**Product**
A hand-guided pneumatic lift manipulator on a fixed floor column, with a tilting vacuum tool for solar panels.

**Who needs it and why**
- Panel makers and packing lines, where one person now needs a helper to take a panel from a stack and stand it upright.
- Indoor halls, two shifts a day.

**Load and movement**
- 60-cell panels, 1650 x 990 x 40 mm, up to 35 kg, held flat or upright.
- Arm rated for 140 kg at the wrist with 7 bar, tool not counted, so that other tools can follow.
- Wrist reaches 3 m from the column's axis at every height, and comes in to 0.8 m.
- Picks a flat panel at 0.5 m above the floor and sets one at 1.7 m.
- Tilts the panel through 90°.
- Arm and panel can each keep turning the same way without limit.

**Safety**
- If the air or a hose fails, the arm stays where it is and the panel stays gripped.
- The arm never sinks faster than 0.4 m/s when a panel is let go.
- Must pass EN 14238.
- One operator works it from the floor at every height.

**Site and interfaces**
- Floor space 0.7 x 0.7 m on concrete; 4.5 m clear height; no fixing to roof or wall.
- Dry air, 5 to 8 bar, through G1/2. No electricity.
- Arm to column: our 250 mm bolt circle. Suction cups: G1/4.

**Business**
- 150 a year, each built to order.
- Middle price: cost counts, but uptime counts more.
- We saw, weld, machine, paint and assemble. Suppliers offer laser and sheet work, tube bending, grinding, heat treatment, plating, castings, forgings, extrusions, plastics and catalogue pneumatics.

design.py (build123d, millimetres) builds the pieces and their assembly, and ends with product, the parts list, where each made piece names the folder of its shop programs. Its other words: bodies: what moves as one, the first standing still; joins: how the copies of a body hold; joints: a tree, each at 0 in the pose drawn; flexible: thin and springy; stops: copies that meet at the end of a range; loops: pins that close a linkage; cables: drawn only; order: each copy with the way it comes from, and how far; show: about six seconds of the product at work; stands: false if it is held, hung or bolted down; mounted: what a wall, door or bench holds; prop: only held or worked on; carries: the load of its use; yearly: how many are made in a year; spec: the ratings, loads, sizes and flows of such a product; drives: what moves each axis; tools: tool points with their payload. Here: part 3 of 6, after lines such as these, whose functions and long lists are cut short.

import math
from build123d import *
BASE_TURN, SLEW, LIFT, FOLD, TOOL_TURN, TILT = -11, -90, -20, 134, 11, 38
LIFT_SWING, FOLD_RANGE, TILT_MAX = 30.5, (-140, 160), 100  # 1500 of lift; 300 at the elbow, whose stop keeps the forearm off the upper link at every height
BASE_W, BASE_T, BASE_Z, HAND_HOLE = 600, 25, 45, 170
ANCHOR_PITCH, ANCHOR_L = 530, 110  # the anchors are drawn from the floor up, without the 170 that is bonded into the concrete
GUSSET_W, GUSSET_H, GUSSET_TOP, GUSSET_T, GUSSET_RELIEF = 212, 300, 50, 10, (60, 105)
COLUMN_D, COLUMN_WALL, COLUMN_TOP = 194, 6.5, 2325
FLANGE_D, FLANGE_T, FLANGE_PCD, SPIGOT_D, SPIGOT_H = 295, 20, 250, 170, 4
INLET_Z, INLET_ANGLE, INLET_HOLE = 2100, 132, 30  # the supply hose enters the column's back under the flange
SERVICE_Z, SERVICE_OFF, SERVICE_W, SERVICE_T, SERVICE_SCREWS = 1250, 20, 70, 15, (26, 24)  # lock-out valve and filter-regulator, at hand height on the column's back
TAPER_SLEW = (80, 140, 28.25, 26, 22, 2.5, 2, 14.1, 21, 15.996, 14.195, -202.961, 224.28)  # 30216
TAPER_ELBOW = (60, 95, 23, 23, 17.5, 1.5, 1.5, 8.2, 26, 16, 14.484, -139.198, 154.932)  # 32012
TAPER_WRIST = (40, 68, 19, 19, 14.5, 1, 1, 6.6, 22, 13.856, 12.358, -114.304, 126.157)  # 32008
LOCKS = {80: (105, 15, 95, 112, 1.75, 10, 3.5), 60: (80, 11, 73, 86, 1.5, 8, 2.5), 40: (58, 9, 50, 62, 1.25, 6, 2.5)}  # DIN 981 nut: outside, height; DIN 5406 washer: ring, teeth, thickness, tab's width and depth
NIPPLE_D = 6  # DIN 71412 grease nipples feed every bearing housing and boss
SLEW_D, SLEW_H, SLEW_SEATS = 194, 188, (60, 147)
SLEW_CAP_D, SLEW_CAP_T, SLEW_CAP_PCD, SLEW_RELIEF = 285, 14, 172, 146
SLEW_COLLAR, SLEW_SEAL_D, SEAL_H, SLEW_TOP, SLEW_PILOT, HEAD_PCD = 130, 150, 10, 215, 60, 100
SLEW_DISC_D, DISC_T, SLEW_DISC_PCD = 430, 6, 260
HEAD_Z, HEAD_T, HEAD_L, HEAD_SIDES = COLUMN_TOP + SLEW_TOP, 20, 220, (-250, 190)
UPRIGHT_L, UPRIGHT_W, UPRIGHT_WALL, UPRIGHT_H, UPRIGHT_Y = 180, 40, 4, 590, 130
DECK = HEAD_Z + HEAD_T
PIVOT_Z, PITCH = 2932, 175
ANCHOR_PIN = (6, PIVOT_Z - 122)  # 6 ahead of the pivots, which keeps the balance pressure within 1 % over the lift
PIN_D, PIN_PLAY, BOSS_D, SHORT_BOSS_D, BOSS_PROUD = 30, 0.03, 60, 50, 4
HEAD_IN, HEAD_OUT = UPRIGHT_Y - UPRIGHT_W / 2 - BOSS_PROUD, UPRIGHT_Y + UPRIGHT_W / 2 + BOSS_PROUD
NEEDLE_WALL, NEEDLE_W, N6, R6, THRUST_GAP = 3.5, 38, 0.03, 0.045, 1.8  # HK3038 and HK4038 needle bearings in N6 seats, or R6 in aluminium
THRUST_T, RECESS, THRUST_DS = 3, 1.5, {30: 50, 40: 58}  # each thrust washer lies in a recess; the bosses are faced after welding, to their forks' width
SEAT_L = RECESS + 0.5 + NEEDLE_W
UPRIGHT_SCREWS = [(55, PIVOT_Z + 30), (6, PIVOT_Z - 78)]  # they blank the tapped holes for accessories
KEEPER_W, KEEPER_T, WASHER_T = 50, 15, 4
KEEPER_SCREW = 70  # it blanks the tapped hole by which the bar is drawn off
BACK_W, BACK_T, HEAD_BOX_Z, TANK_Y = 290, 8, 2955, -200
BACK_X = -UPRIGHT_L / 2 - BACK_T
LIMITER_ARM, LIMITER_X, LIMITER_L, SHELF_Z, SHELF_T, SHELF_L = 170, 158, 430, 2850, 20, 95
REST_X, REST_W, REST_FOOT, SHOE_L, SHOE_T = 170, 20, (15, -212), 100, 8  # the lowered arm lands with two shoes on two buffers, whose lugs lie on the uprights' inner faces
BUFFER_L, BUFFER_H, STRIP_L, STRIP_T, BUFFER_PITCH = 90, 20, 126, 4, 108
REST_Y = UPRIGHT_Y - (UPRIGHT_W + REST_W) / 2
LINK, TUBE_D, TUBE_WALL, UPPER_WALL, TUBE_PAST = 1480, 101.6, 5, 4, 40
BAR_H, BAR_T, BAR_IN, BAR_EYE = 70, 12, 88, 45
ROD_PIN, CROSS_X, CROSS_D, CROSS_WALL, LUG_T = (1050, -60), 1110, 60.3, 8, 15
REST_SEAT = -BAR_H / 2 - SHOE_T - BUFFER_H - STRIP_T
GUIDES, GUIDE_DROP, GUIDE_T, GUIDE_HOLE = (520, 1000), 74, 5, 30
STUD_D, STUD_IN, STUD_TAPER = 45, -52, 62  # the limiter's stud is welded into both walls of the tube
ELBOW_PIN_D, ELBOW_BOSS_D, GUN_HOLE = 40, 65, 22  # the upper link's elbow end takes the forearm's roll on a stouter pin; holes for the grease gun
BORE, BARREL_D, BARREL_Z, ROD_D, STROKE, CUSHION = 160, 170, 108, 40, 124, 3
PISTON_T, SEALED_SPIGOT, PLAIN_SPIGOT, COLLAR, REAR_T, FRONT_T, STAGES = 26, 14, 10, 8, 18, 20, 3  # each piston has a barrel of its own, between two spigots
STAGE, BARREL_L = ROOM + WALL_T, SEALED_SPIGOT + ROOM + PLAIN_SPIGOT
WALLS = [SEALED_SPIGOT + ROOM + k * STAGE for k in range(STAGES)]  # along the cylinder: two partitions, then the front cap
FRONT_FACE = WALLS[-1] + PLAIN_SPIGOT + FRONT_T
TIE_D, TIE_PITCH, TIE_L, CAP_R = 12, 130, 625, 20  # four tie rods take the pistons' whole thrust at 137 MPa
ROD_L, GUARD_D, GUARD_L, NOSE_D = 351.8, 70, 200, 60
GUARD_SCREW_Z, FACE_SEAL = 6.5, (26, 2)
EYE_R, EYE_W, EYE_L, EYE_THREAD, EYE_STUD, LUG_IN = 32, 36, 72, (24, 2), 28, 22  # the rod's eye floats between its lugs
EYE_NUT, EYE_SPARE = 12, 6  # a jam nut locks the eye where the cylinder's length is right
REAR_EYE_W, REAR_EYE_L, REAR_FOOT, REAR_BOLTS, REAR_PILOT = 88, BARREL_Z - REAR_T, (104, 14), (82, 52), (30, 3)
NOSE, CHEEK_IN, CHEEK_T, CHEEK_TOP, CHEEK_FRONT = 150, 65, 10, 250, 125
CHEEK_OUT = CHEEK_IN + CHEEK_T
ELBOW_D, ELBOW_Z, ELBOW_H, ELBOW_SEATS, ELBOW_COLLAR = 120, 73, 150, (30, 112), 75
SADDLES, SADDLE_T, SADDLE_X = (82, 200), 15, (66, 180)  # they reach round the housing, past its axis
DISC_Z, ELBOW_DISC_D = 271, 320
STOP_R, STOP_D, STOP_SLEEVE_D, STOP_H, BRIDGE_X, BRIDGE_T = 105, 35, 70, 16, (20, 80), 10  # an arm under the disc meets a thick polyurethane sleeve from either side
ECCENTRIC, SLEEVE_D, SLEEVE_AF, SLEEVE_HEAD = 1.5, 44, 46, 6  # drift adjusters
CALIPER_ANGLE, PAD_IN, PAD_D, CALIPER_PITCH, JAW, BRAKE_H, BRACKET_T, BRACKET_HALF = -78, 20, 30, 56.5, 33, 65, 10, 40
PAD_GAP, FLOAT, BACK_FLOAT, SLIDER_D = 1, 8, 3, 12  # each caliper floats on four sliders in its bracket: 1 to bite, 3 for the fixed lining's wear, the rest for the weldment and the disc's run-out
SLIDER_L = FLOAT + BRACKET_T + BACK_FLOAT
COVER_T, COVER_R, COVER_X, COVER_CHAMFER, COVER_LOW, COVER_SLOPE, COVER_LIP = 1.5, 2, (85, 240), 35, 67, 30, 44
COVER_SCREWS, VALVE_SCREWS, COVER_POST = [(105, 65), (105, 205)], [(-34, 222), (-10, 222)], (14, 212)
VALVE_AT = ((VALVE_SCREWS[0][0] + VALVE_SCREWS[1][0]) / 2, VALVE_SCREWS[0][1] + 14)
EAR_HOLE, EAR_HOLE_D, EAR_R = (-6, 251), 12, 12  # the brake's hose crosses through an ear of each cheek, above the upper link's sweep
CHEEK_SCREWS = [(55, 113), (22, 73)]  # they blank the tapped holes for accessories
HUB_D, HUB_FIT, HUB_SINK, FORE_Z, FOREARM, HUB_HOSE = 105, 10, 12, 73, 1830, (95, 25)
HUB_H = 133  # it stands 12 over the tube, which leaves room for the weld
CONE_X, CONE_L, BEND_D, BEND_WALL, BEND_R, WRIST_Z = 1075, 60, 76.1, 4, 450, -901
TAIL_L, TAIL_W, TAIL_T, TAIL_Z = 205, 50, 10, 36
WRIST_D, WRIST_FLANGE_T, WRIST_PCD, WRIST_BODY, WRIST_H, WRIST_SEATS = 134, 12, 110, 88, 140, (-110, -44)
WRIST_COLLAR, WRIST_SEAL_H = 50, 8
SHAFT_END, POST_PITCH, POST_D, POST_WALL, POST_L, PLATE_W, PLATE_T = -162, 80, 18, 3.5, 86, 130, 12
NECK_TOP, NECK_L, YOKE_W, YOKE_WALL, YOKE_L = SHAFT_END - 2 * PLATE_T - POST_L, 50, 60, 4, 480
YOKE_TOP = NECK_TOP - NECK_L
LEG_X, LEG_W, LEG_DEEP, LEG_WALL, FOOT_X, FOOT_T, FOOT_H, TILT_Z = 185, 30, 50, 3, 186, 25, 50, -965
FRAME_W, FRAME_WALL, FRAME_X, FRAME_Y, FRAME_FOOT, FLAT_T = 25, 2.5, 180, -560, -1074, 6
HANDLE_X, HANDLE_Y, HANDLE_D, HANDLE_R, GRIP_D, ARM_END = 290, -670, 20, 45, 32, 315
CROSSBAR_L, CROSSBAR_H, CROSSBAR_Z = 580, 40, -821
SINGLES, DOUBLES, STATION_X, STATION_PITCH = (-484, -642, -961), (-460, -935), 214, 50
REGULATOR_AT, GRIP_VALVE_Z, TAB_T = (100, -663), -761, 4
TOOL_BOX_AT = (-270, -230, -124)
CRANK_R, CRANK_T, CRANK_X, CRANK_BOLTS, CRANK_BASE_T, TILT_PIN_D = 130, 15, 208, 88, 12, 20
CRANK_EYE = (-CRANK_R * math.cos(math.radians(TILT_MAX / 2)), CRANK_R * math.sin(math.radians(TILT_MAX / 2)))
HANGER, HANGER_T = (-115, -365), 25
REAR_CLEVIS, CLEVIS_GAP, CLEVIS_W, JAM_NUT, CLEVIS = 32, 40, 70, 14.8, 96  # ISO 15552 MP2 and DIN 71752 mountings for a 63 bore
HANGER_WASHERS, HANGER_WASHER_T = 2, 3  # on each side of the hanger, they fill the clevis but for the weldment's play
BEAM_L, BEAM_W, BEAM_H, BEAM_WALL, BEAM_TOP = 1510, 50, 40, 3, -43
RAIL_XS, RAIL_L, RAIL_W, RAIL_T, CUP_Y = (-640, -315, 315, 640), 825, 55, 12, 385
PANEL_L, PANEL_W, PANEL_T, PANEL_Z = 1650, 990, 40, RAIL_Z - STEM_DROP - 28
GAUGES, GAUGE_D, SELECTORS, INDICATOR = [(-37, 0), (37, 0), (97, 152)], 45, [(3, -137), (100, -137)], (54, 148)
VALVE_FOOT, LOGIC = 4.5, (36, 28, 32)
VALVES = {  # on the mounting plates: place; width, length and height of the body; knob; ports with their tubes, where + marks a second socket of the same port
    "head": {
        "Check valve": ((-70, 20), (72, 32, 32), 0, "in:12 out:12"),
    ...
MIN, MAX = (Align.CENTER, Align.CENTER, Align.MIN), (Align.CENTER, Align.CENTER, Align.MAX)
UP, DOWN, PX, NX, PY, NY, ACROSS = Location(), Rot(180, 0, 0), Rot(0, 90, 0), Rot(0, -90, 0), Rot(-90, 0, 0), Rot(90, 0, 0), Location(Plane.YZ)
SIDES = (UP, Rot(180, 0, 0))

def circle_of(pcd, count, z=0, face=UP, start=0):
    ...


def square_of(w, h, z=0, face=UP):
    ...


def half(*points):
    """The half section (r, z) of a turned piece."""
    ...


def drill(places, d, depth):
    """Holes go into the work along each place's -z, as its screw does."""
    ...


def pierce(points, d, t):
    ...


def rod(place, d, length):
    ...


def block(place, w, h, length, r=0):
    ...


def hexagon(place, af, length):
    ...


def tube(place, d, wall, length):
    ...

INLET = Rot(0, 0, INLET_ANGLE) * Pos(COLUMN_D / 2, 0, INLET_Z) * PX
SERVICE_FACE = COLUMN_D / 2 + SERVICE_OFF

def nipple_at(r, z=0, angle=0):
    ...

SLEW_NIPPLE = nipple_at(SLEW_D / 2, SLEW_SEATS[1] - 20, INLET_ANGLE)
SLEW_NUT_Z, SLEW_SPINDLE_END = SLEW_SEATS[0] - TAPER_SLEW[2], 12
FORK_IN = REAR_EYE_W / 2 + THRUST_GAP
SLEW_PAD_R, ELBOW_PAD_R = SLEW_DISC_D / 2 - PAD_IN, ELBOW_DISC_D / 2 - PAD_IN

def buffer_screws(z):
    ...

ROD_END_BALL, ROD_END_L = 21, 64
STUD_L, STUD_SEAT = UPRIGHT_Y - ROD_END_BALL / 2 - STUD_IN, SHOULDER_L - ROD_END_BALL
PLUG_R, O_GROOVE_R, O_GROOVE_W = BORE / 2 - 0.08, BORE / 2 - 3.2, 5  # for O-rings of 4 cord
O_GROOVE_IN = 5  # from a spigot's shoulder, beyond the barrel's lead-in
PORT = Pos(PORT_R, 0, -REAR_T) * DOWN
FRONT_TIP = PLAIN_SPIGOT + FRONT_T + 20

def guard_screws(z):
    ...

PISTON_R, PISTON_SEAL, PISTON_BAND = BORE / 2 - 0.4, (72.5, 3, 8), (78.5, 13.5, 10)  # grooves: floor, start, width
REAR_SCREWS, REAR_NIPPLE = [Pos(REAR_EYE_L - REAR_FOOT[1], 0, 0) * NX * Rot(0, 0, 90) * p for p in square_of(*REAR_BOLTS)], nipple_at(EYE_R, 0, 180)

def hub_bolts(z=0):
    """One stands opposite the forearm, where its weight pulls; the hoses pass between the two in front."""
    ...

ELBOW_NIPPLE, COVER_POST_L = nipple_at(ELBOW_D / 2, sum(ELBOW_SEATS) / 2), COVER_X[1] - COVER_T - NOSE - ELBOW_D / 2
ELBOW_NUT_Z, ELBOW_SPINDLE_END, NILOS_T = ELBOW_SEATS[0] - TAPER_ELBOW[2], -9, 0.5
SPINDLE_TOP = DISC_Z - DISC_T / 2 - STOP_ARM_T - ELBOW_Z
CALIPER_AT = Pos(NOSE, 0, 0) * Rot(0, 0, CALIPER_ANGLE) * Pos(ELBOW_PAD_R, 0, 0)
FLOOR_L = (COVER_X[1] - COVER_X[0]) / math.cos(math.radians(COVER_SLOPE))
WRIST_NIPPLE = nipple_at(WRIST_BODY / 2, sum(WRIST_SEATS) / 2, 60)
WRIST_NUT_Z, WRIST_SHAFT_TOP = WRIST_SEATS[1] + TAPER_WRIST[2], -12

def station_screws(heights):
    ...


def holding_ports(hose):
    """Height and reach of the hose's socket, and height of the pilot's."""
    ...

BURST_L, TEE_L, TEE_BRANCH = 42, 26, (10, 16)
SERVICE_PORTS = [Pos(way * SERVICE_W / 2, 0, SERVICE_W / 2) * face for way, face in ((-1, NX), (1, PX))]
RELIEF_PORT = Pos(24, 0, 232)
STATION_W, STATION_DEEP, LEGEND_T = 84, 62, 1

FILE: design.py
def station_button():
    with BuildPart() as part:
        revolve(half((0, 0), (15, 0), (15, 10), (14, 11), (12, 11), (12, 13), (0, 14)), Axis.Z)
    return part.part


def station_lever():
    """It springs back to the middle from either side."""
    with BuildPart() as part:
        revolve(half((0, 0), (15, 0), (15, 8), (13, 10), (0, 10)), Axis.Z)
        block(Pos(0, 0, 10), 7, 28, 14, 2)
    return part.part


def balance_regulator():
    with BuildPart() as part:
        block(UP, 105, 115, 55, 6)
        rod(Pos(0, 0, 55), 94, 2)
        rod(Pos(0, 57.5, 25) * PY, 16, 10)  # twin coupling, in and out
        with Locations(*[Rot(0, 0, -60 + 15 * k) * Pos(40, 0, 57) for k in range(21)]):
            Box(8, 1, 0.8, mode=Mode.SUBTRACT)  # the scale's ticks
        drill(square_of(91, 101, 55), 6, 2)
        drill([Pos(0, 0, 57)], 10, 11)
        drill([Pos(0, z, 0) * DOWN for z in station_screws([0])], 5, 11)
    return part.part


def regulator_knob():
    with BuildPart() as part:
        revolve(half((0, -10), (5, -10), (5, 0), (28, 0), (28, 6), (17, 8), (15, 28, 3), (0, 28)), Axis.Z)
    return part.part


def grip_valve():
    with BuildPart() as part:
        block(UP, 30, 68, 42, 2)
        for way, face in ((1, PY), (-1, NY)):
            for z in (12, 30):
                rod(Pos(0, way * 34, z) * face, 12, 8)
        drill([Pos(0, y, 0) * DOWN for y in station_screws([0])], 5, 12)
    return part.part


def brake_valve():
    """The inlet is on top and the exhaust below; the outlet, on its back, stands in the cheek's ear."""
    on_back = lambda x, z: (VALVE_AT[0] - x, z - VALVE_AT[1])
    with BuildPart() as part:
        block(UP, 44, 44, 26, 2)
        for way, face in ((1, PY), (-1, NY)):
            rod(Pos(0, way * 22, 13) * face, 12, 8)
        rod(Pos(*on_back(*EAR_HOLE)) * DOWN, EAR_HOLE_D - 2, CHEEK_T)
        pierce([on_back(*p) for p in VALVE_SCREWS], 5.5, 26)
    return part.part


def valve_ports(valve):
    """Place and collar of each push-in port, by name: they stand in rows from the valve's lower edge, 2 apart."""
    _, (w, h, _), _, ports = valve
    collars = {name: int(size) + (8 if int(size) > 8 else 6) for name, size in (port.split(":") for port in ports.split())}
    pitch = max(collars.values()) + 2
    across = min(len(collars), w // pitch)
    return {name: (pitch * (k % across - (across - 1) / 2), pitch * (k // across + 0.5) - h / 2 + 1, d) for k, (name, d) in enumerate(collars.items())}


def panel_valve(body, name):
    """A valve on a foot, with its ports on top."""
    _, (w, h, tall), knob, _ = valve = VALVES[body][name]
    with BuildPart() as part:
        block(UP, w + 24, 28, VALVE_FOOT, 3)
        block(UP, w, h, tall, 1)
        for x, y, d in valve_ports(valve).values():
            rod(Pos(x, y, tall), d, 8)
        if knob:
            revolve(Pos(0, 9, tall) * half((0, 0), (14, 0), (12, knob / 2), (9, knob / 2), (9, knob), (0, knob)), Axis((0, 9, 0), (0, 0, 1)))
        pierce([(way * (w / 2 + 6), 0) for way in (-1, 1)], 5.5, VALVE_FOOT)
    return part.part


def gauge():
    r = GAUGE_D / 2
    with BuildPart() as part:
        revolve(half((0, -38), (5, -38), (5, -26), (r, -26), (r, 0), (26, 0), (26, 4), (24.5, 6), (21, 6), (21, 2), (0, 2)), Axis.Z)
        rod(UP, 4, 5)
        block(Rot(0, 0, 50) * Pos(6, 0, 3.5), 22, 1.4, 1)
    return part.part


def gauge_dial():
    with BuildPart() as part:
        tube(Pos(0, 0, 2), 42, 19, 1)
        with Locations(*[Rot(0, 0, -45 + 27 * k) * Pos(17.5, 0, 3) for k in range(11)]):
            Box(4, 0.8, 0.6, mode=Mode.SUBTRACT)
    return part.part


def operator(grip):
    """A 22 mm panel head: a selector's wing, or an indicator's dome."""
    with BuildPart() as part:
        revolve(half((0, -16), (11, -16), (11, 0), (14.5, 0), (14.5, 7), (12, 9), (0, 9 if grip else 14)), Axis.Z)
        block(Pos(0, 7, 0), 30, 46, LEGEND_T, 3)  # legend plate
        if grip:
            block(Rot(0, 0, -35) * Pos(0, 0, 8), 7, 26, 15, 2)
    return part.part


def operator_valve():
    with BuildPart() as part:
        block(DOWN, 30, 40, 40, 3)
        for y in (-9, 9):
            rod(Pos(0, y, -40) * DOWN, 10, 8)
        drill([UP], 22, 16)
    return part.part


def hose_mast():
    with BuildPart() as part:
        rod(DOWN, 16, 14)
        hexagon(UP, 22, 10)
        rod(UP, 16, 150)
        drill([Pos(0, 0, 150)], 11, 164)
    return part.part


FEELER_TOP = 85


def feeler(length, pad=0):
    with BuildPart() as part:
        revolve(half((0, -length), (4, -length), (4, -24), (8, -24), (8, FEELER_TOP - 22), (6.5, FEELER_TOP - 22), (6.5, FEELER_TOP), (0, FEELER_TOP)), Axis.Z)
        rod(Pos(-7.2, 0, FEELER_TOP - 10) * PX, 7, 14.4)  # in and out
        if pad:
            rod(Pos(0, 0, -length), pad, 4)
            rod(Pos(0, 0, -length), 13, length - 40)
    return part.part


def panel_frame():
    with BuildPart() as part:
        block(Pos(0, 0, 1.5 - PANEL_T), PANEL_L, PANEL_W, PANEL_T)
        with Locations((0, 0, 1.5)):
            Box(PANEL_L - 28, PANEL_W - 28, PANEL_T, align=MAX, mode=Mode.SUBTRACT)
        with Locations((0, 0, -5)):
            Box(PANEL_L - 4, PANEL_W - 4, PANEL_T - 8.5, align=MAX, mode=Mode.SUBTRACT)
        Box(PANEL_L - 8, PANEL_W - 8, 5, align=MAX, mode=Mode.SUBTRACT)
    return part.part


def panel_laminate():
    with BuildPart() as part:
        block(DOWN, PANEL_L - 11, PANEL_W - 11, 5)
    return part.part


TILT_CYLINDER_BORE = 63  # piston diameter
TILT_CYLINDER_STROKE = 200  # stroke
TILT_CYLINDER_E = 75  # end caps' width and height
TILT_CYLINDER_BODY = 321  # length from front to rear mounting face, L8 + stroke
TILT_CYLINDER_CAP = 40.5  # length of each end cap
TILT_CYLINDER_TG = 56.5  # spacing of the four screws, both ends
TILT_CYLINDER_RT = 8  # thread of those screws
TILT_CYLINDER_BG = 16  # depth of their holes
TILT_CYLINDER_B = 45  # centring collar diameter d11, both ends
TILT_CYLINDER_L2 = 27  # front collar height
TILT_CYLINDER_VA = 4  # rear collar height
TILT_CYLINDER_ROD = 20  # rod diameter
TILT_CYLINDER_WH = 37  # front face to the rod's shoulder, drawn in
TILT_CYLINDER_KK = 16  # rod thread
TILT_CYLINDER_PITCH = 1.5  # its pitch
TILT_CYLINDER_AM = 32  # its length
TILT_CYLINDER_SW = 17  # rod's spanner flats
TILT_CYLINDER_PORT = 16.66  # outside diameter of the port's thread


def make_tilt_cylinder_body():
    with BuildPart() as body:
        with Locations((0, 0, -TILT_CYLINDER_CAP / 2), (0, 0, TILT_CYLINDER_CAP / 2 - TILT_CYLINDER_BODY)):
            Box(TILT_CYLINDER_E, TILT_CYLINDER_E, TILT_CYLINDER_CAP)
        fillet(body.edges().filter_by(Axis.Z), TILT_CYLINDER_E * 0.1)
        with BuildSketch(Plane.XY.offset(-TILT_CYLINDER_CAP)):
            RectangleRounded(TILT_CYLINDER_E - 3, TILT_CYLINDER_E - 3, TILT_CYLINDER_E * 0.12)
            with PolarLocations(TILT_CYLINDER_E / 2 - 1.5, 4):
                Rectangle(6, 5.2, mode=Mode.SUBTRACT)  # sensor slots, narrow at the mouth
            with PolarLocations(TILT_CYLINDER_E / 2 - 4, 4):
                Rectangle(1.6, 7.5, mode=Mode.SUBTRACT)
        extrude(amount=2 * TILT_CYLINDER_CAP - TILT_CYLINDER_BODY)
        with Locations((0, 0, TILT_CYLINDER_L2 / 2)):
            Cylinder(TILT_CYLINDER_B / 2, TILT_CYLINDER_L2)
        with Locations((0, 0, -TILT_CYLINDER_BODY - TILT_CYLINDER_VA / 2)):
            Cylinder(TILT_CYLINDER_B / 2, TILT_CYLINDER_VA)
        with Locations((0, 0, -TILT_CYLINDER_BODY / 2)):
            Cylinder(TILT_CYLINDER_BORE / 2, TILT_CYLINDER_BODY - 2 * TILT_CYLINDER_CAP, mode=Mode.SUBTRACT)
        with Locations((0, 0, TILT_CYLINDER_L2 - TILT_CYLINDER_CAP)):
            Cylinder(TILT_CYLINDER_ROD / 2 + 0.1, 2 * TILT_CYLINDER_CAP, mode=Mode.SUBTRACT)
        for z in (0, -TILT_CYLINDER_BODY):
            with Locations((0, 0, z)):
                with GridLocations(TILT_CYLINDER_TG, TILT_CYLINDER_TG, 2, 2):
                    Cylinder(TILT_CYLINDER_RT / 2, 2 * TILT_CYLINDER_BG, mode=Mode.SUBTRACT)
        for z in (-TILT_CYLINDER_CAP / 2, TILT_CYLINDER_CAP / 2 - TILT_CYLINDER_BODY):
            with Locations(Location((0, TILT_CYLINDER_E / 2, z), (90, 0, 0))):
                Cylinder(TILT_CYLINDER_PORT / 2, 20, mode=Mode.SUBTRACT)
            with Locations(Location((TILT_CYLINDER_E * 0.3, TILT_CYLINDER_E / 2, z), (90, 0, 0))):
                Cylinder(3, 3, mode=Mode.SUBTRACT)  # cushion screw, sunk
                Cylinder(2.2, 1.6, align=MIN)
    return body.part


def make_tilt_cylinder_rod():
    with BuildPart() as rod:
        with Locations((0, 0, -TILT_CYLINDER_BODY + TILT_CYLINDER_CAP + 0.1)):
            Cylinder(TILT_CYLINDER_BORE / 2 - 0.1, TILT_CYLINDER_BODY - 2 * TILT_CYLINDER_CAP - TILT_CYLINDER_STROKE - 0.2, align=(Align.CENTER, Align.CENTER, Align.MIN))  # piston
            Cylinder(TILT_CYLINDER_ROD / 2, TILT_CYLINDER_BODY - TILT_CYLINDER_CAP + TILT_CYLINDER_WH - 0.1, align=(Align.CENTER, Align.CENTER, Align.MIN))
        flat = min(7, TILT_CYLINDER_WH - TILT_CYLINDER_L2 - 0.5)
        with Locations((TILT_CYLINDER_SW, 0, TILT_CYLINDER_WH - flat / 2), (-TILT_CYLINDER_SW, 0, TILT_CYLINDER_WH - flat / 2)):
            Box(TILT_CYLINDER_SW, TILT_CYLINDER_ROD, flat, mode=Mode.SUBTRACT)  # spanner flats
        with Locations((0, 0, TILT_CYLINDER_WH + TILT_CYLINDER_AM / 2)):
            Cylinder(TILT_CYLINDER_KK / 2, TILT_CYLINDER_AM)
        chamfer(rod.edges().group_by(Axis.Z)[-1], TILT_CYLINDER_PITCH * 0.7)
    return rod.part


CUP_D = 80  # lip diameter, free
CUP_H = 22  # height of the rubber
CUP_NECK = 9  # height of the neck
CUP_WALL = 4  # wall thickness at the neck
CUP_POST = 12  # diameter of the spigot that holds the cup
CUP_BARB = 1.05  # how far the barb that keeps the cup on stands out of the spigot
CUP_CAVITY = 6.5  # depth of the hollow
CUP_N = 8  # stop pads in the hollow
CUP_DT = 13.16  # thread diameter, major
CUP_PITCH = 1.337  # thread pitch
CUP_LT = 9.5  # thread length
CUP_HEX = 17  # width across flats
CUP_HEX_H = 6  # height of the hexagon
CUP_BORE = 6  # suction bore


def make_cup_fitting():
    up, down = (Align.CENTER, Align.CENTER, Align.MIN), (Align.CENTER, Align.CENTER, Align.MAX)
    with BuildPart() as fitting:
        with BuildSketch():
            RegularPolygon(CUP_HEX / 2, 6, major_radius=False)
        extrude(amount=-CUP_HEX_H)
        Cylinder(CUP_DT / 2, CUP_LT, align=up)
        chamfer(fitting.faces().sort_by(Axis.Z)[-1].edges(), CUP_PITCH * 0.6)
        Cylinder(CUP_POST / 2, CUP_HEX_H + CUP_NECK, align=down)  # the spigot in the cup's neck
        with Locations((0, 0, -CUP_HEX_H - 0.5 * CUP_NECK)):  # barb that keeps the cup on
            Cone(CUP_POST / 2, CUP_POST / 2 + CUP_BARB, 0.4 * CUP_NECK, align=down)
        Cylinder(CUP_BORE / 2, 100, mode=Mode.SUBTRACT)
    return fitting.part


def make_cup_cup():
    top, low, b = -CUP_HEX_H, -CUP_HEX_H - CUP_H, CUP_POST / 2
    roof, lip = low + CUP_CAVITY, max(0.4, CUP_WALL / 4)
    with BuildPart() as cup:
        with BuildSketch(Plane.XZ):
            with BuildLine():
                Polyline((b, top), (b + CUP_WALL, top), (b + CUP_WALL, top - CUP_NECK * 0.8), (CUP_D * 0.36 + 0.5, roof + CUP_WALL * 0.7), (CUP_D / 2, low + lip), (CUP_D / 2, low), (CUP_D * 0.33, roof), (b, roof), close=True)
            make_face()
        revolve(axis=Axis.Z)
        with Locations((0, 0, top - 0.5 * CUP_NECK)):  # snaps over the spigot's barb
            Cone(b, b + CUP_BARB, 0.4 * CUP_NECK, align=(Align.CENTER, Align.CENTER, Align.MAX), mode=Mode.SUBTRACT)
        if CUP_N:  # pads that keep the sheet from being drawn in
            with Locations((0, 0, roof - CUP_CAVITY * 0.2)), PolarLocations(CUP_D * 0.25, CUP_N):
                Box(CUP_D * 0.14, CUP_D * 0.04, CUP_CAVITY * 0.6)
    return cup.part


LIMITER_END_D = 16  # bore in the ball (H7)
LIMITER_END_TH = 16  # thread
LIMITER_END_B = 21  # ball width
LIMITER_END_C = 15  # eye width
LIMITER_END_HEAD = 38  # eye diameter
LIMITER_END_BALL = 28.58  # ball diameter
LIMITER_END_H = 64  # ball's centre to the end of the shank
LIMITER_END_TL = 28  # thread length
LIMITER_END_NECK = 22  # shank diameter
LIMITER_END_AF = 22  # hexagon across flats
LIMITER_END_HEX = 8  # hexagon length


def make_limiter_end_body():
    with BuildPart() as body:
        with Locations(Location((0, 0, 0), (90, 0, 0))):
            Cylinder(LIMITER_END_HEAD / 2, LIMITER_END_C)
        fillet(body.edges().filter_by(GeomType.CIRCLE), LIMITER_END_C * 0.15)
        with Locations((0, 0, -LIMITER_END_H)):
            Cylinder(LIMITER_END_NECK / 2, LIMITER_END_H - LIMITER_END_BALL / 4 - LIMITER_END_HEAD / 4, align=(Align.CENTER, Align.CENTER, Align.MIN))
        with BuildSketch(Plane.XY.offset(-LIMITER_END_H)):
            RegularPolygon(LIMITER_END_AF / 2, 6, major_radius=False)
        extrude(amount=LIMITER_END_HEX)
        with Locations((0, 0, -LIMITER_END_H)):
            Cylinder(LIMITER_END_TH / 2, LIMITER_END_TL, align=(Align.CENTER, Align.CENTER, Align.MIN), mode=Mode.SUBTRACT)  # tapped
        with Locations(Location((0, LIMITER_END_C / 2, 0), (90, 0, 0)), Location((0, -LIMITER_END_C / 2, 0), (90, 0, 0))):
            Cylinder(LIMITER_END_BALL * 0.35 + LIMITER_END_HEAD * 0.15, LIMITER_END_C * 0.1, mode=Mode.SUBTRACT)  # the race lies a little below the eye's faces
        Sphere(LIMITER_END_BALL / 2 + 0.03, mode=Mode.SUBTRACT)
    return body.part


def make_limiter_end_ball():
    with BuildPart() as ball:
        Sphere(LIMITER_END_BALL / 2)
        Box(LIMITER_END_BALL, LIMITER_END_B, LIMITER_END_BALL, mode=Mode.INTERSECT)
        with Locations(Location((0, 0, 0), (90, 0, 0))):
            Cylinder(LIMITER_END_D / 2, LIMITER_END_B, mode=Mode.SUBTRACT)
    return ball.part


GREASE_NIPPLE_D = NIPPLE_D  # thread, major diameter
GREASE_NIPPLE_DEEP = 5.5  # length of the thread
GREASE_NIPPLE_AF = 7  # hexagon, across flats
GREASE_NIPPLE_BODY = 3  # height of the hexagon
GREASE_NIPPLE_ANGLE = 0  # the head's lean from the thread's axis
GREASE_NIPPLE_Z = 3  # height at which the head's axis leaves the thread's
GREASE_NIPPLE_OUT = 0  # along the head's axis to its foot
GREASE_NIPPLE_HEAD = 6.5  # diameter of the head's bead, which the coupler grips


def make_grease_nipple_nipple():
    lean = math.radians(GREASE_NIPPLE_ANGLE)
    along = (math.sin(lean), 0, math.cos(lean))
    with BuildPart() as nipple:
        Cylinder(GREASE_NIPPLE_D / 2, GREASE_NIPPLE_DEEP, align=(Align.CENTER, Align.CENTER, Align.MAX))
        chamfer(nipple.edges().group_by(Axis.Z)[0], 0.6)
        with BuildSketch():
            RegularPolygon(GREASE_NIPPLE_AF / 2, 6, major_radius=False, rotation=30)  # a flat faces +x
        extrude(amount=GREASE_NIPPLE_BODY)
        with BuildSketch(Plane(origin=(0, 0, GREASE_NIPPLE_Z), x_dir=(along[2], 0, -along[0]), z_dir=(0, -1, 0))):  # half the head
            f = GREASE_NIPPLE_OUT
            Polygon((0, 0), (3, 0), (3, f), (2.45, f + 1.4), (2.45, f + 2.8), (GREASE_NIPPLE_HEAD / 2, f + 3.8), (GREASE_NIPPLE_HEAD / 2, f + 4.9), (1.6, f + 7.5), (0, f + 7.5), align=None)
        revolve(axis=Axis((0, 0, GREASE_NIPPLE_Z), along))
        with Locations(Plane(origin=(0, 0, GREASE_NIPPLE_Z), x_dir=(along[2], 0, -along[0]), z_dir=along).offset(GREASE_NIPPLE_OUT + 7.5)):
            Cylinder(1, 1, mode=Mode.SUBTRACT)
            with Locations((0, 0, -0.9)):
                Sphere(0.9)  # the ball that closes it
        with Locations((0, 0, -GREASE_NIPPLE_DEEP)):
            Cylinder(1.25, GREASE_NIPPLE_DEEP + GREASE_NIPPLE_Z, align=(Align.CENTER, Align.CENTER, Align.MIN), mode=Mode.SUBTRACT)
    return nipple.part


# ================================================================ where each link stands
def aim(a, b):
    """A frame at a, in the arm's plane, whose z points at b."""
    return Pos(a[0], 0, a[1]) * Rot(0, math.degrees(math.atan2(b[0] - a[0], b[1] - a[1])), 0)


def on_link(x, z, pivot, lift=LIFT):
    p = (Pos(0, 0, pivot) * Rot(0, -lift, 0) * Pos(x, 0, z)).position
    return p.X, p.Z


COLUMN, HEAD = Rot(0, 0, BASE_TURN), Rot(0, 0, SLEW)
TOP = COLUMN * Pos(0, 0, COLUMN_TOP)
LOWER, UPPER = (HEAD * Pos(0, 0, z) * Rot(0, -LIFT, 0) for z in (PIVOT_Z, PIVOT_Z + PITCH))
CARRIER = LOWER * Pos(LINK, 0, 0) * Rot(0, LIFT, 0)
ELBOW = CARRIER * Pos(NOSE, 0, ELBOW_Z)
FORE = CARRIER * Pos(NOSE, 0, DISC_Z) * Rot(0, 0, FOLD)
WRIST = FORE * Pos(FOREARM, 0, WRIST_Z)
TOOL = WRIST * Rot(0, 0, TOOL_TURN - SLEW - FOLD)
BEAM = TOOL * Pos(0, 0, TILT_Z) * Rot(TILT, 0, 0)
CYLINDER, PIN_TO_PIN = HEAD * aim(ANCHOR_PIN, on_link(*ROD_PIN, PIVOT_Z)), math.dist(ANCHOR_PIN, on_link(*ROD_PIN, PIVOT_Z))
BARREL = CYLINDER * Pos(0, 0, BARREL_Z)
PISTON_Z = PIN_TO_PIN - EYE_L - EYE_NUT - EYE_SPARE - ROD_L - PISTON_T - (STAGES - 1) * STAGE
PISTONS = [CYLINDER * Pos(0, 0, PISTON_Z + k * STAGE) for k in range(STAGES)]
EYES = [CYLINDER * Location(Plane((0, 0, z), x_dir=(0, 0, way), z_dir=(0, 1, 0))) for z, way in ((0, 1), (PIN_TO_PIN, -1))]
SHELF_HOLE, LIMITER_EYE = (LIMITER_X, SHELF_Z + SHELF_T / 2), on_link(LIMITER_ARM, 0, PIVOT_Z + PITCH)
LIMITER = HEAD * Pos(0, UPRIGHT_Y, 0) * aim(SHELF_HOLE, LIMITER_EYE) * Pos(0, 0, math.dist(SHELF_HOLE, LIMITER_EYE))
# A released caliper rests on its disc with whichever pad is uppermost.
BRAKES = {"head": HEAD * Rot(0, 0, 180) * Pos(SLEW_PAD_R, 0, COLUMN_TOP + SLEW_H - DISC_T / 2 - PAD_GAP) * DOWN, "carrier": CARRIER * CALIPER_AT * Pos(0, 0, DISC_Z)}
BOXES = {"head": HEAD * Location(Plane((BACK_X, 0, HEAD_BOX_Z), x_dir=(0, -1, 0), z_dir=(-1, 0, 0))), "tool": TOOL * Pos(*TOOL_BOX_AT) * NY}
TILT_REACH = (Pos(0, 0, TILT_Z) * Rot(TILT, 0, 0) * Pos(0, *CRANK_EYE)).position - Vector(0, *HANGER)
TILTERS = {side: TOOL * Pos(way * CRANK_X, *HANGER) * Rot(math.degrees(math.atan2(-TILT_REACH.Y, TILT_REACH.Z)), 0, 0) for side, way in (("left", -1), ("right", 1))}
TILT_OUT = TILT_REACH.length - REAR_CLEVIS - TILT_CYLINDER_BODY - TILT_CYLINDER_WH - JAM_NUT - CLEVIS

HEAD_PINS = [HEAD * Pos(x, 0, z) * PY for x, z in ((0, PIVOT_Z), (0, PIVOT_Z + PITCH), ANCHOR_PIN)]
SERVICE = COLUMN * Rot(0, 0, INLET_ANGLE) * Pos(SERVICE_FACE, 0, SERVICE_Z) * ACROSS
ELBOW_PINS = [CARRIER * Pos(0, 0, z) * PY for z in (0, PITCH)]
LUG_PIN = LOWER * Pos(ROD_PIN[0], 0, ROD_PIN[1]) * PY

COPIES = {}  # piece: [(body, place), ...]


def lay(body, frame, pieces):
    for name, places in pieces.items():
        COPIES.setdefault(name, []).extend((body, frame * p) for p in (places if isinstance(places, list) else [places]))


def at(z, face=UP):
    return Pos(0, 0, z) * face


def both(z, frame=UP):
    """Two places on an axis, each z out from the middle and facing outward."""
    return [frame * side * at(z) for side in SIDES]


def sides(x, y, z, right=UP, left=UP):
    return [Pos(-x, y, z) * left, Pos(x, y, z) * right]


def bearing_pair(name, frame, seats, fixed, turning):
    places = [at(seats[0], DOWN), at(seats[1])]
    lay(fixed, frame, {name + " bearing cup": places})
    lay(turning, frame, {name + " bearing cone": places, name + " spacer": UP})


def lock(name, body, frame, bore):
    """The tab washer and the nut that clamp a pair of cones; the frame's z points away from the cone."""
    lay(body, frame, {name + " tab washer": UP, name + " nut": at(LOCKS[bore][4])})


PLATE_TOP, FLIP = BASE_Z + BASE_T, Rot(0, 180, 0)
anchors = lambda z: square_of(ANCHOR_PITCH, ANCHOR_PITCH, z)
lay("column", COLUMN, {
    "Base plate": at(BASE_Z), "Base plug": at(BASE_Z, DOWN), "Column tube": at(PLATE_TOP), "Column flange": at(COLUMN_TOP - FLANGE_T),
    "Column gusset": [Rot(0, 0, 45 + 90 * k) * Pos(COLUMN_D / 2, GUSSET_T / 2, PLATE_TOP) * NY for k in range(4)],
    "Anchor": anchors(ANCHOR_L), "Floor nut": anchors(0), "Levelling nut": anchors(BASE_Z - 18), "Anchor washer": anchors(PLATE_TOP), "Anchor nut": anchors(PLATE_TOP + 3),
    "Column grommet": at(PLATE_TOP) * INLET, "Service bracket": Rot(0, 0, INLET_ANGLE) * at(SERVICE_Z + SERVICE_SCREWS[1] - SERVICE_T / 2)})
lay("column", SERVICE, {
    "Filter regulator": UP, "Inlet valve": SERVICE_PORTS[0], "Service elbow": SERVICE_PORTS[1] * Rot(0, 0, 90),
    "Service screw": [Pos(way * SERVICE_SCREWS[0], SERVICE_SCREWS[1], SERVICE_W) for way in (-1, 1)]})
lay("column", TOP, {
    "Slew housing": UP, "Slew flange": UP, "Slew cap": at(SLEW_H), "Slew disc": at(SLEW_H - DISC_T), "Slew seal": at(SLEW_H + SLEW_CAP_T - SEAL_H),
    "Slew flange bolt": circle_of(FLANGE_PCD, 8, -FLANGE_T, DOWN), "Slew cap screw": circle_of(SLEW_CAP_PCD, 6, SLEW_H + SLEW_CAP_T, start=30),
    "Slew disc bolt": circle_of(SLEW_DISC_PCD, 6, SLEW_H - DISC_T, DOWN), "Slew union stem": at(SLEW_TOP + 8), "Grease nipple": SLEW_NIPPLE})
bearing_pair("Slew", TOP, SLEW_SEATS, "column", "head")
lock("Slew", "head", HEAD * at(COLUMN_TOP + SLEW_NUT_Z, DOWN), TAPER_SLEW[0])
SLEW_STEM, WRIST_STEM = SLEW_TOP + 8 + FLANGE_T + 1, 4 + WRIST_FLANGE_T - SHAFT_END

lay("head", HEAD, {
    "Slew spindle": at(COLUMN_TOP), "Slew union": at(HEAD_Z + 8), "Head plate": at(HEAD_Z), "Head screw": circle_of(HEAD_PCD, 8, DECK, start=22.5),
    "Upright": [Pos(0, way * UPRIGHT_Y, DECK) for way in (-1, 1)], "Upright cap": [Pos(0, way * UPRIGHT_Y, DECK + UPRIGHT_H) for way in (-1, 1)],
    "Head gusset": [Pos(74, UPRIGHT_W / 2 - UPRIGHT_Y, DECK) * ACROSS, Pos(82, UPRIGHT_Y - UPRIGHT_W / 2, DECK) * Rot(0, 0, 180) * ACROSS],
    "Side gusset": [Pos(-4, UPRIGHT_Y + UPRIGHT_W / 2, DECK) * ACROSS],
    "Back plate": Pos(BACK_X, 0, DECK) * ACROSS, "Air tank": Pos(0, TANK_Y, DECK), "Safety valve": Pos(0, TANK_Y, DECK) * RELIEF_PORT,
    "Limiter shelf": Pos(UPRIGHT_L / 2, UPRIGHT_Y, SHELF_Z), "Limiter cheek": Pos(UPRIGHT_L / 2, UPRIGHT_Y + UPRIGHT_W / 2 + 6, SHELF_Z) * NY,
    "Upright screw": [Pos(x, way * (UPRIGHT_Y + UPRIGHT_W / 2), z) * face for way, face in ((-1, NY), (1, PY)) for x, z in UPRIGHT_SCREWS],
    "Keeper bar": [Pos(0, -HEAD_OUT, PIVOT_Z) * NY, Pos(0, HEAD_OUT + KEEPER_T, PIVOT_Z) * NY], "Keeper screw": both(HEAD_OUT + KEEPER_T, at(PIVOT_Z + KEEPER_SCREW, PY))})
lay("head", UP, {
    "Pivot boss": [p for axis in HEAD_PINS[:2] for p in both(UPRIGHT_Y, axis)], "Anchor boss": both((HEAD_OUT + FORK_IN) / 2, HEAD_PINS[2]), "Head pin": HEAD_PINS,
    "Keeper bolt": [p for axis in HEAD_PINS[:2] for p in both(HEAD_OUT + KEEPER_T, axis)], "Pin washer": both(HEAD_OUT, HEAD_PINS[2]), "Pin bolt": both(HEAD_OUT + WASHER_T, HEAD_PINS[2]),
    "Slew brake bracket": BRAKES["head"] * at(-JAW - FLOAT - BRACKET_T)})
for way in (-1, 1):
    lay("head", HEAD * Pos(0, way * REST_Y + REST_W / 2, PIVOT_Z), {"Buffer lug": NY})
    lay("head", HEAD * at(PIVOT_Z) * Rot(0, LIFT_SWING, 0) * Pos(REST_X, way * REST_Y, REST_SEAT), {"Buffer": UP, "Buffer screw": buffer_screws(STRIP_T)})
for body, frame in BRAKES.items():
    base = -JAW - SLIDER_L - BRAKE_H
    lay(body + " caliper", frame, {
        "Caliper": UP, "Fixed pad": at(DISC_T / 2), "Caliper slider": square_of(CALIPER_PITCH, CALIPER_PITCH, -JAW - SLIDER_L), "Brake cylinder": at(base),
        "Caliper screw": square_of(CALIPER_PITCH, CALIPER_PITCH, base, DOWN)})
    lay(body + " brake", frame, {"Brake ram": at(base), "Brake pad": at(-DISC_T / 2 - PAD_GAP - 6)})


def pivot(body, axis, half_width, nipple, bearing="Needle bearing", washer="Thrust washer"):
    lay(body, axis, {bearing: both(half_width - SEAT_L), washer: both(half_width - RECESS), "Grease nipple": nipple})


LONG_BOSSES, SHORT_BOSS, CARRIER_BOSS = (LOWER * PY * Rot(0, 0, -30), UPPER * PY * Rot(0, 0, -90)), UPPER * Pos(LINK, 0, 0) * PY * Rot(0, 0, 90), ELBOW_PINS[0] * Rot(0, 0, 90)  # each turned to where its nipple is reached
lay("lower link", LOWER, {
    "Lower bar": [Pos(0, -BAR_IN, 0) * NY, Pos(0, BAR_IN + BAR_T, 0) * NY], "Cross tube": Pos(CROSS_X, 0, 0) * PY,
    "Rest shoe": [Pos(REST_X, way * (BAR_IN + REST_W / 2), -BAR_H / 2) for way in (-1, 1)],
    "Rod lug": [Pos(ROD_PIN[0], y, ROD_PIN[1]) * NY for y in (-LUG_IN, LUG_IN + LUG_T)], "Lower elbow pin": Pos(LINK, 0, 0) * PY,
    "Pin set screw": [Pos(LINK, way * (BAR_IN + BAR_T / 2), 3 - PIN_D / 2 - 30) * DOWN for way in (-1, 1)]})
lay("lower link", LUG_PIN, {"Rod pin": UP, "Pin washer": both(LUG_IN + LUG_T), "Pin bolt": both(LUG_IN + LUG_T + WASHER_T)})
lay("upper link", UPPER, {
    "Upper tube": UP, "Tube cap": [Pos(-TUBE_PAST, 0, 0) * NX, Pos(LINK + TUBE_PAST, 0, 0) * PX],
    "Hose guide": [Pos(x, 0, 0) * ACROSS for x in GUIDES], "Guide grommet": [Pos(x + GUIDE_T, 0, -GUIDE_DROP) * PX for x in GUIDES],
    "Limiter stud": Pos(LIMITER_ARM, STUD_IN, 0) * PY,
    "Limiter ball": Pos(LIMITER_ARM, UPRIGHT_Y, 0), "Limiter bolt": Pos(LIMITER_ARM, UPRIGHT_Y - ROD_END_BALL / 2 - STUD_SEAT, 0) * PY})
for body, axis in zip(("lower link", "upper link"), LONG_BOSSES):
    lay(body, axis, {"Long boss": UP})
    pivot(body, axis, HEAD_IN - THRUST_GAP, nipple_at(BOSS_D / 2))
lay("upper link", SHORT_BOSS, {"Short boss": UP})
pivot("upper link", SHORT_BOSS, CHEEK_IN - THRUST_GAP, nipple_at(ELBOW_BOSS_D / 2), "Elbow needle bearing", "Elbow thrust washer")
lay("limiter", LIMITER, {"Limiter eye": UP, "Limiter rod": at(-38), "Limiter nut": [at(-ROD_END_L - 14.8), at(-ROD_END_L - 29.6), at(-LIMITER_L), at(-LIMITER_L - 14.8), at(-LIMITER_L - 29.6)]})

ties = lambda z: square_of(TIE_PITCH, TIE_PITCH, z)
lay("lift barrel", BARREL, {
    "Barrel": [at(k * STAGE) for k in range(STAGES)], "Rear cap": UP, "Partition": [at(z) for z in WALLS[:-1]], "Front cap": at(WALLS[-1]), "Rod guard": at(FRONT_FACE), "Guard screw": guard_screws(FRONT_FACE),
    "Tie rod": ties(TIE_L - REAR_T), "Tie washer": ties(FRONT_FACE), "Tie nut": ties(FRONT_FACE + 2.5), "Barrel O-ring": [at(k * STAGE + O_GROOVE_IN + O_GROOVE_W / 2) for k in range(STAGES)],
    "Rod seal": [at(z + 15.5, DOWN) for z in WALLS[:-1]], "Rod bush": at(WALLS[-1] + FRONT_TIP - 47), "Wiper": at(WALLS[-1] + FRONT_TIP, DOWN),
    "Cushion": [at(SEALED_SPIGOT), *(at(z - CUSHION) for z in WALLS)], "Burst valve": PORT, "Blocking valve": PORT * at(BURST_L)})
lay("lift barrel", EYES[0], {"Rear eye": UP, "Rear eye screw": REAR_SCREWS})
pivot("lift barrel", EYES[0], REAR_EYE_W / 2, REAR_NIPPLE)
lay("lift rod", UP, {
    "Piston": PISTONS, "Piston seal": [p * at(PISTON_SEAL[1] + 0.5) for p in PISTONS], "Guide band": [p * at(PISTON_BAND[1] + 0.15) for p in PISTONS],
    "Piston O-ring": [p * at(PISTON_T - 0.375 * FACE_SEAL[1]) for p in PISTONS], "Stage rod": [p * at(PISTON_T) for p in PISTONS[:-1]], "Piston rod": PISTONS[-1] * at(PISTON_T), "Piston screw": PISTONS[0] * DOWN})
lay("lift rod", EYES[1], {"Cylinder eye": UP, "Eye bearing": UP, "Eye ball": UP, "Eye nut": Pos(EYE_L + EYE_NUT, 0, 0) * NX})

VALVE_MID = Pos(VALVE_AT[0], CHEEK_OUT, VALVE_AT[1]) * Rot(0, 0, 180) * NY
lay("carrier", CARRIER, {
    "Cheek": [Pos(0, -CHEEK_IN, 0) * NY, Pos(0, CHEEK_OUT, 0) * NY], "Saddle": [Pos(NOSE, 0, z) for z in SADDLES], "Elbow housing": Pos(NOSE, 0, ELBOW_Z),
    "Elbow brake bracket": at(DISC_Z - JAW - FLOAT - BRACKET_T), "Elbow seal": Pos(NOSE, 0, ELBOW_Z + ELBOW_H - SEAL_H),
    "Stop bridge": at(CHEEK_TOP - BRIDGE_T), "Stop post": Pos(NOSE - STOP_R, 0, CHEEK_TOP - BRIDGE_T), "Stop sleeve": Pos(NOSE - STOP_R, 0, CHEEK_TOP),
    "Cheek screw": [Pos(x, way * CHEEK_OUT, z) * face for way, face in ((-1, NY), (1, PY)) for x, z in CHEEK_SCREWS], "Cover post": Pos(NOSE + ELBOW_D / 2, 0, COVER_POST[1]) * PX,
    "Sleeve set screw": [Pos(-SLEEVE_D / 2 - 20, way * (CHEEK_IN + CHEEK_T / 2), PITCH - ECCENTRIC) * NX for way in (-1, 1)],
    "Drift sleeve": [Pos(0, -CHEEK_OUT, PITCH - ECCENTRIC) * NY, Pos(0, CHEEK_OUT, PITCH - ECCENTRIC) * Rot(0, 0, 180) * NY],
    "Elbow cover": UP, "Cover floor": Pos(COVER_X[1], 0, COVER_LOW) * Rot(0, -COVER_SLOPE, 0) * Pos(-FLOOR_L, 0, -COVER_T),
    "Cover screw": [*(Pos(x, way * (CHEEK_OUT + COVER_T), z) * face for way, face in ((-1, NY), (1, PY)) for x, z in COVER_SCREWS), Pos(COVER_X[1], 0, COVER_POST[1]) * PX],
    "Ear grommet": Pos(EAR_HOLE[0], -CHEEK_OUT, EAR_HOLE[1]) * NY, "Brake valve": VALVE_MID, "Brake valve screw": [Pos(x, CHEEK_OUT + 26, z) * PY for x, z in VALVE_SCREWS]})
lay("carrier", ELBOW_PINS[1], {"Upper elbow pin": UP, "Pin washer": both(CHEEK_OUT + SLEEVE_HEAD), "Pin bolt": both(CHEEK_OUT + SLEEVE_HEAD + WASHER_T)})
lay("carrier", CARRIER_BOSS, {"Carrier boss": UP})
pivot("carrier", CARRIER_BOSS, BAR_IN - THRUST_GAP, nipple_at(BOSS_D / 2))
lay("carrier", ELBOW, {"Grease nipple": ELBOW_NIPPLE})
bearing_pair("Elbow", ELBOW, ELBOW_SEATS, "carrier", "forearm")

SPINDLE = ELBOW * Rot(0, 0, FOLD)
lay("forearm", SPINDLE, {"Elbow spindle": UP, "Grease shield": at(ELBOW_NUT_Z), "Stop arm": at(SPINDLE_TOP)})
lock("Elbow", "forearm", SPINDLE * at(ELBOW_NUT_Z - NILOS_T, DOWN), TAPER_ELBOW[0])
lay("forearm", FORE, {
    "Elbow disc": at(-DISC_T / 2), "Hub": at(DISC_T / 2), "Hub screw": hub_bolts(DISC_T / 2 + HUB_H - HUB_SINK),
    "Forearm tube": at(FORE_Z), "Forearm cone": Pos(CONE_X, 0, FORE_Z) * PX, "Forearm bend": Pos(CONE_X + CONE_L, 0, FORE_Z), "Tail": at(TAIL_Z)})
lay("forearm", WRIST, {
    "Forearm flange": UP, "Wrist housing": UP, "Wrist screw": circle_of(WRIST_PCD, 6, WRIST_FLANGE_T), "Wrist union stem": at(SHAFT_END, DOWN),
    "Wrist seal": at(WRIST_SEAL_H - WRIST_H, DOWN), "Grease nipple": WRIST_NIPPLE})
bearing_pair("Wrist", WRIST, WRIST_SEATS, "forearm", "tool")
lock("Wrist", "tool", TOOL * at(WRIST_NUT_Z), TAPER_WRIST[0])

FRAME_BACK, FRAME_FRONT, FRAME_SIDE, FRAME_MID, YOKE_MID = FRAME_Y + FRAME_W / 2, FRAME_Y - FRAME_W / 2, FRAME_X + FRAME_W / 2, YOKE_TOP - FRAME_W / 2, YOKE_TOP - YOKE_W / 2
STATIONS = [Pos(way * STATION_X, FRAME_FRONT, z) * NY for way, heights in ((-1, SINGLES), (1, DOUBLES)) for z in heights]
BUTTON_AT = Pos(0, -8, STATION_DEEP + LEGEND_T)
REGULATOR = Pos(REGULATOR_AT[0], FRAME_Y - TAB_T / 2, REGULATOR_AT[1]) * NY
GRIP_VALVE = Pos(-FRAME_SIDE, FRAME_Y, GRIP_VALVE_Z) * Rot(0, 0, 180) * ACROSS
lay("tool", TOOL, {
    "Wrist shaft": UP, "Wrist union": at(SHAFT_END, DOWN), "Wrist plate": at(SHAFT_END - PLATE_T), "Wrist post": square_of(POST_PITCH, POST_PITCH, NECK_TOP + PLATE_T),
    "Tool bolt": square_of(POST_PITCH, POST_PITCH, NECK_TOP, DOWN), "Neck plate": at(NECK_TOP), "Neck": at(YOKE_TOP), "Yoke": Pos(-YOKE_L / 2, 0, YOKE_MID) * ACROSS,
    "Yoke plug": sides(YOKE_L / 2, 0, YOKE_MID, PX, NX), "Leg": sides(LEG_X, 0, TILT_Z + FOOT_H), "Leg foot": sides(FOOT_X, 0, TILT_Z, *[ACROSS * at(-FOOT_T / 2)] * 2),
    "Tilt bush": [p for axis in sides(FOOT_X, 0, TILT_Z, PX, PX) for p in both(FOOT_T / 2, axis)], "Hanger": sides(CRANK_X, *HANGER, *[ACROSS * at(-HANGER_T / 2)] * 2),
    "Frame rail": sides(FRAME_X, -YOKE_W / 2, FRAME_MID, NY, NY), "Left post": Pos(-FRAME_X, FRAME_Y, FRAME_FOOT), "Right post": Pos(FRAME_X, FRAME_Y, FRAME_FOOT),
    "Frame arm": sides(FRAME_SIDE, FRAME_Y, FRAME_MID, PX, NX), "Frame brace": sides(FRAME_SIDE, FRAME_BACK, FRAME_MID, at(-TAB_T / 2), FLIP * at(-TAB_T / 2)),
    "Frame plug": sides(FRAME_X, FRAME_Y, YOKE_TOP), "Handle foot": sides(FRAME_X, FRAME_Y, FRAME_FOOT, at(-FLAT_T), FLIP), "Crossbar": Pos(0, FRAME_BACK + FLAT_T, CROSSBAR_Z) * NY,
    "Handle": sides(HANDLE_X, FRAME_FRONT, FRAME_MID, *[Rot(0, 0, -90)] * 2), "Grip": sides(HANDLE_X, FRAME_FRONT - 2, FRAME_MID, *[Rot(0, 0, -90)] * 2),
    "Handle top screw": sides(HANDLE_X, FRAME_BACK, FRAME_MID, PY, PY), "Handle foot screw": sides(HANDLE_X, HANDLE_Y, FRAME_FOOT - FLAT_T, DOWN, DOWN),
    "Single station": STATIONS[:3:2], "Single station button": [p * BUTTON_AT for p in STATIONS[:3:2]], "Tilt station": STATIONS[1], "Tilt station lever": STATIONS[1] * BUTTON_AT,
    "Double station": STATIONS[3:], "Double station button": [p * Pos(0, y, STATION_DEEP + LEGEND_T) for p in STATIONS[3:] for y in (-19, 19)],
    "Station screw": [Pos(way * FRAME_X, FRAME_BACK, z) * PY for way, heights in ((-1, SINGLES), (1, DOUBLES)) for z in station_screws(heights)],
    "Regulator tab": REGULATOR * at(-TAB_T), "Balance regulator": REGULATOR, "Balance knob": REGULATOR * at(57), "Regulator screw": [REGULATOR * Pos(0, y, -TAB_T) * DOWN for y in station_screws([0])],
    "Grip valve": GRIP_VALVE, "Grip valve screw": [GRIP_VALVE * Pos(0, y, -FRAME_W) * DOWN for y in station_screws([0])]})

for side, frame in TILTERS.items():
    front = at(REAR_CLEVIS + TILT_CYLINDER_BODY) * Rot(0, 0, 90 if side == "right" else -90)  # the ports face inward
    outward = PX if side == "right" else NX
    ports = [front * Pos(0, TILT_CYLINDER_E / 2, z) * PY * Rot(0, 0, turn) for z, turn in ((-TILT_CYLINDER_CAP / 2, 90), (TILT_CYLINDER_CAP / 2 - TILT_CYLINDER_BODY, 0 if side == "right" else 180))]
    lay(side + " tilt barrel", frame, {
        "Tilt cylinder": front, "Rear clevis": UP, "Clevis screw": square_of(TILT_CYLINDER_TG, TILT_CYLINDER_TG, REAR_CLEVIS - 10, DOWN),
        "Hanger pin": outward * at(CLEVIS_W / 2), "Pin clip": outward * at(-CLEVIS_W / 2 - 1.52),
        "Hanger washer": [p for n in range(HANGER_WASHERS) for p in both(CLEVIS_GAP / 2 - (n + 1) * HANGER_WASHER_T, outward)],
        "Tilt port elbow": ports, "Pilot tee": [p * Pos(holding_ports(8)[1], 0, holding_ports(8)[0]) for p in ports]})
    lay(side + " tilt rod", frame, {
        "Tilt rod": front * at(TILT_OUT), "Clevis nut": at(TILT_REACH.length - CLEVIS - JAM_NUT), "Rod clevis": at(TILT_REACH.length - CLEVIS),
        "Crank pin": at(TILT_REACH.length) * outward * at(16), "Pin clip": at(TILT_REACH.length) * outward * at(-16 - 1.52)})

BEAM_LOW, CUPS = BEAM_TOP - BEAM_H, [Pos(x, way * CUP_Y) * Rot(0, 0, -90 * way) for x in RAIL_XS for way in (-1, 1)]
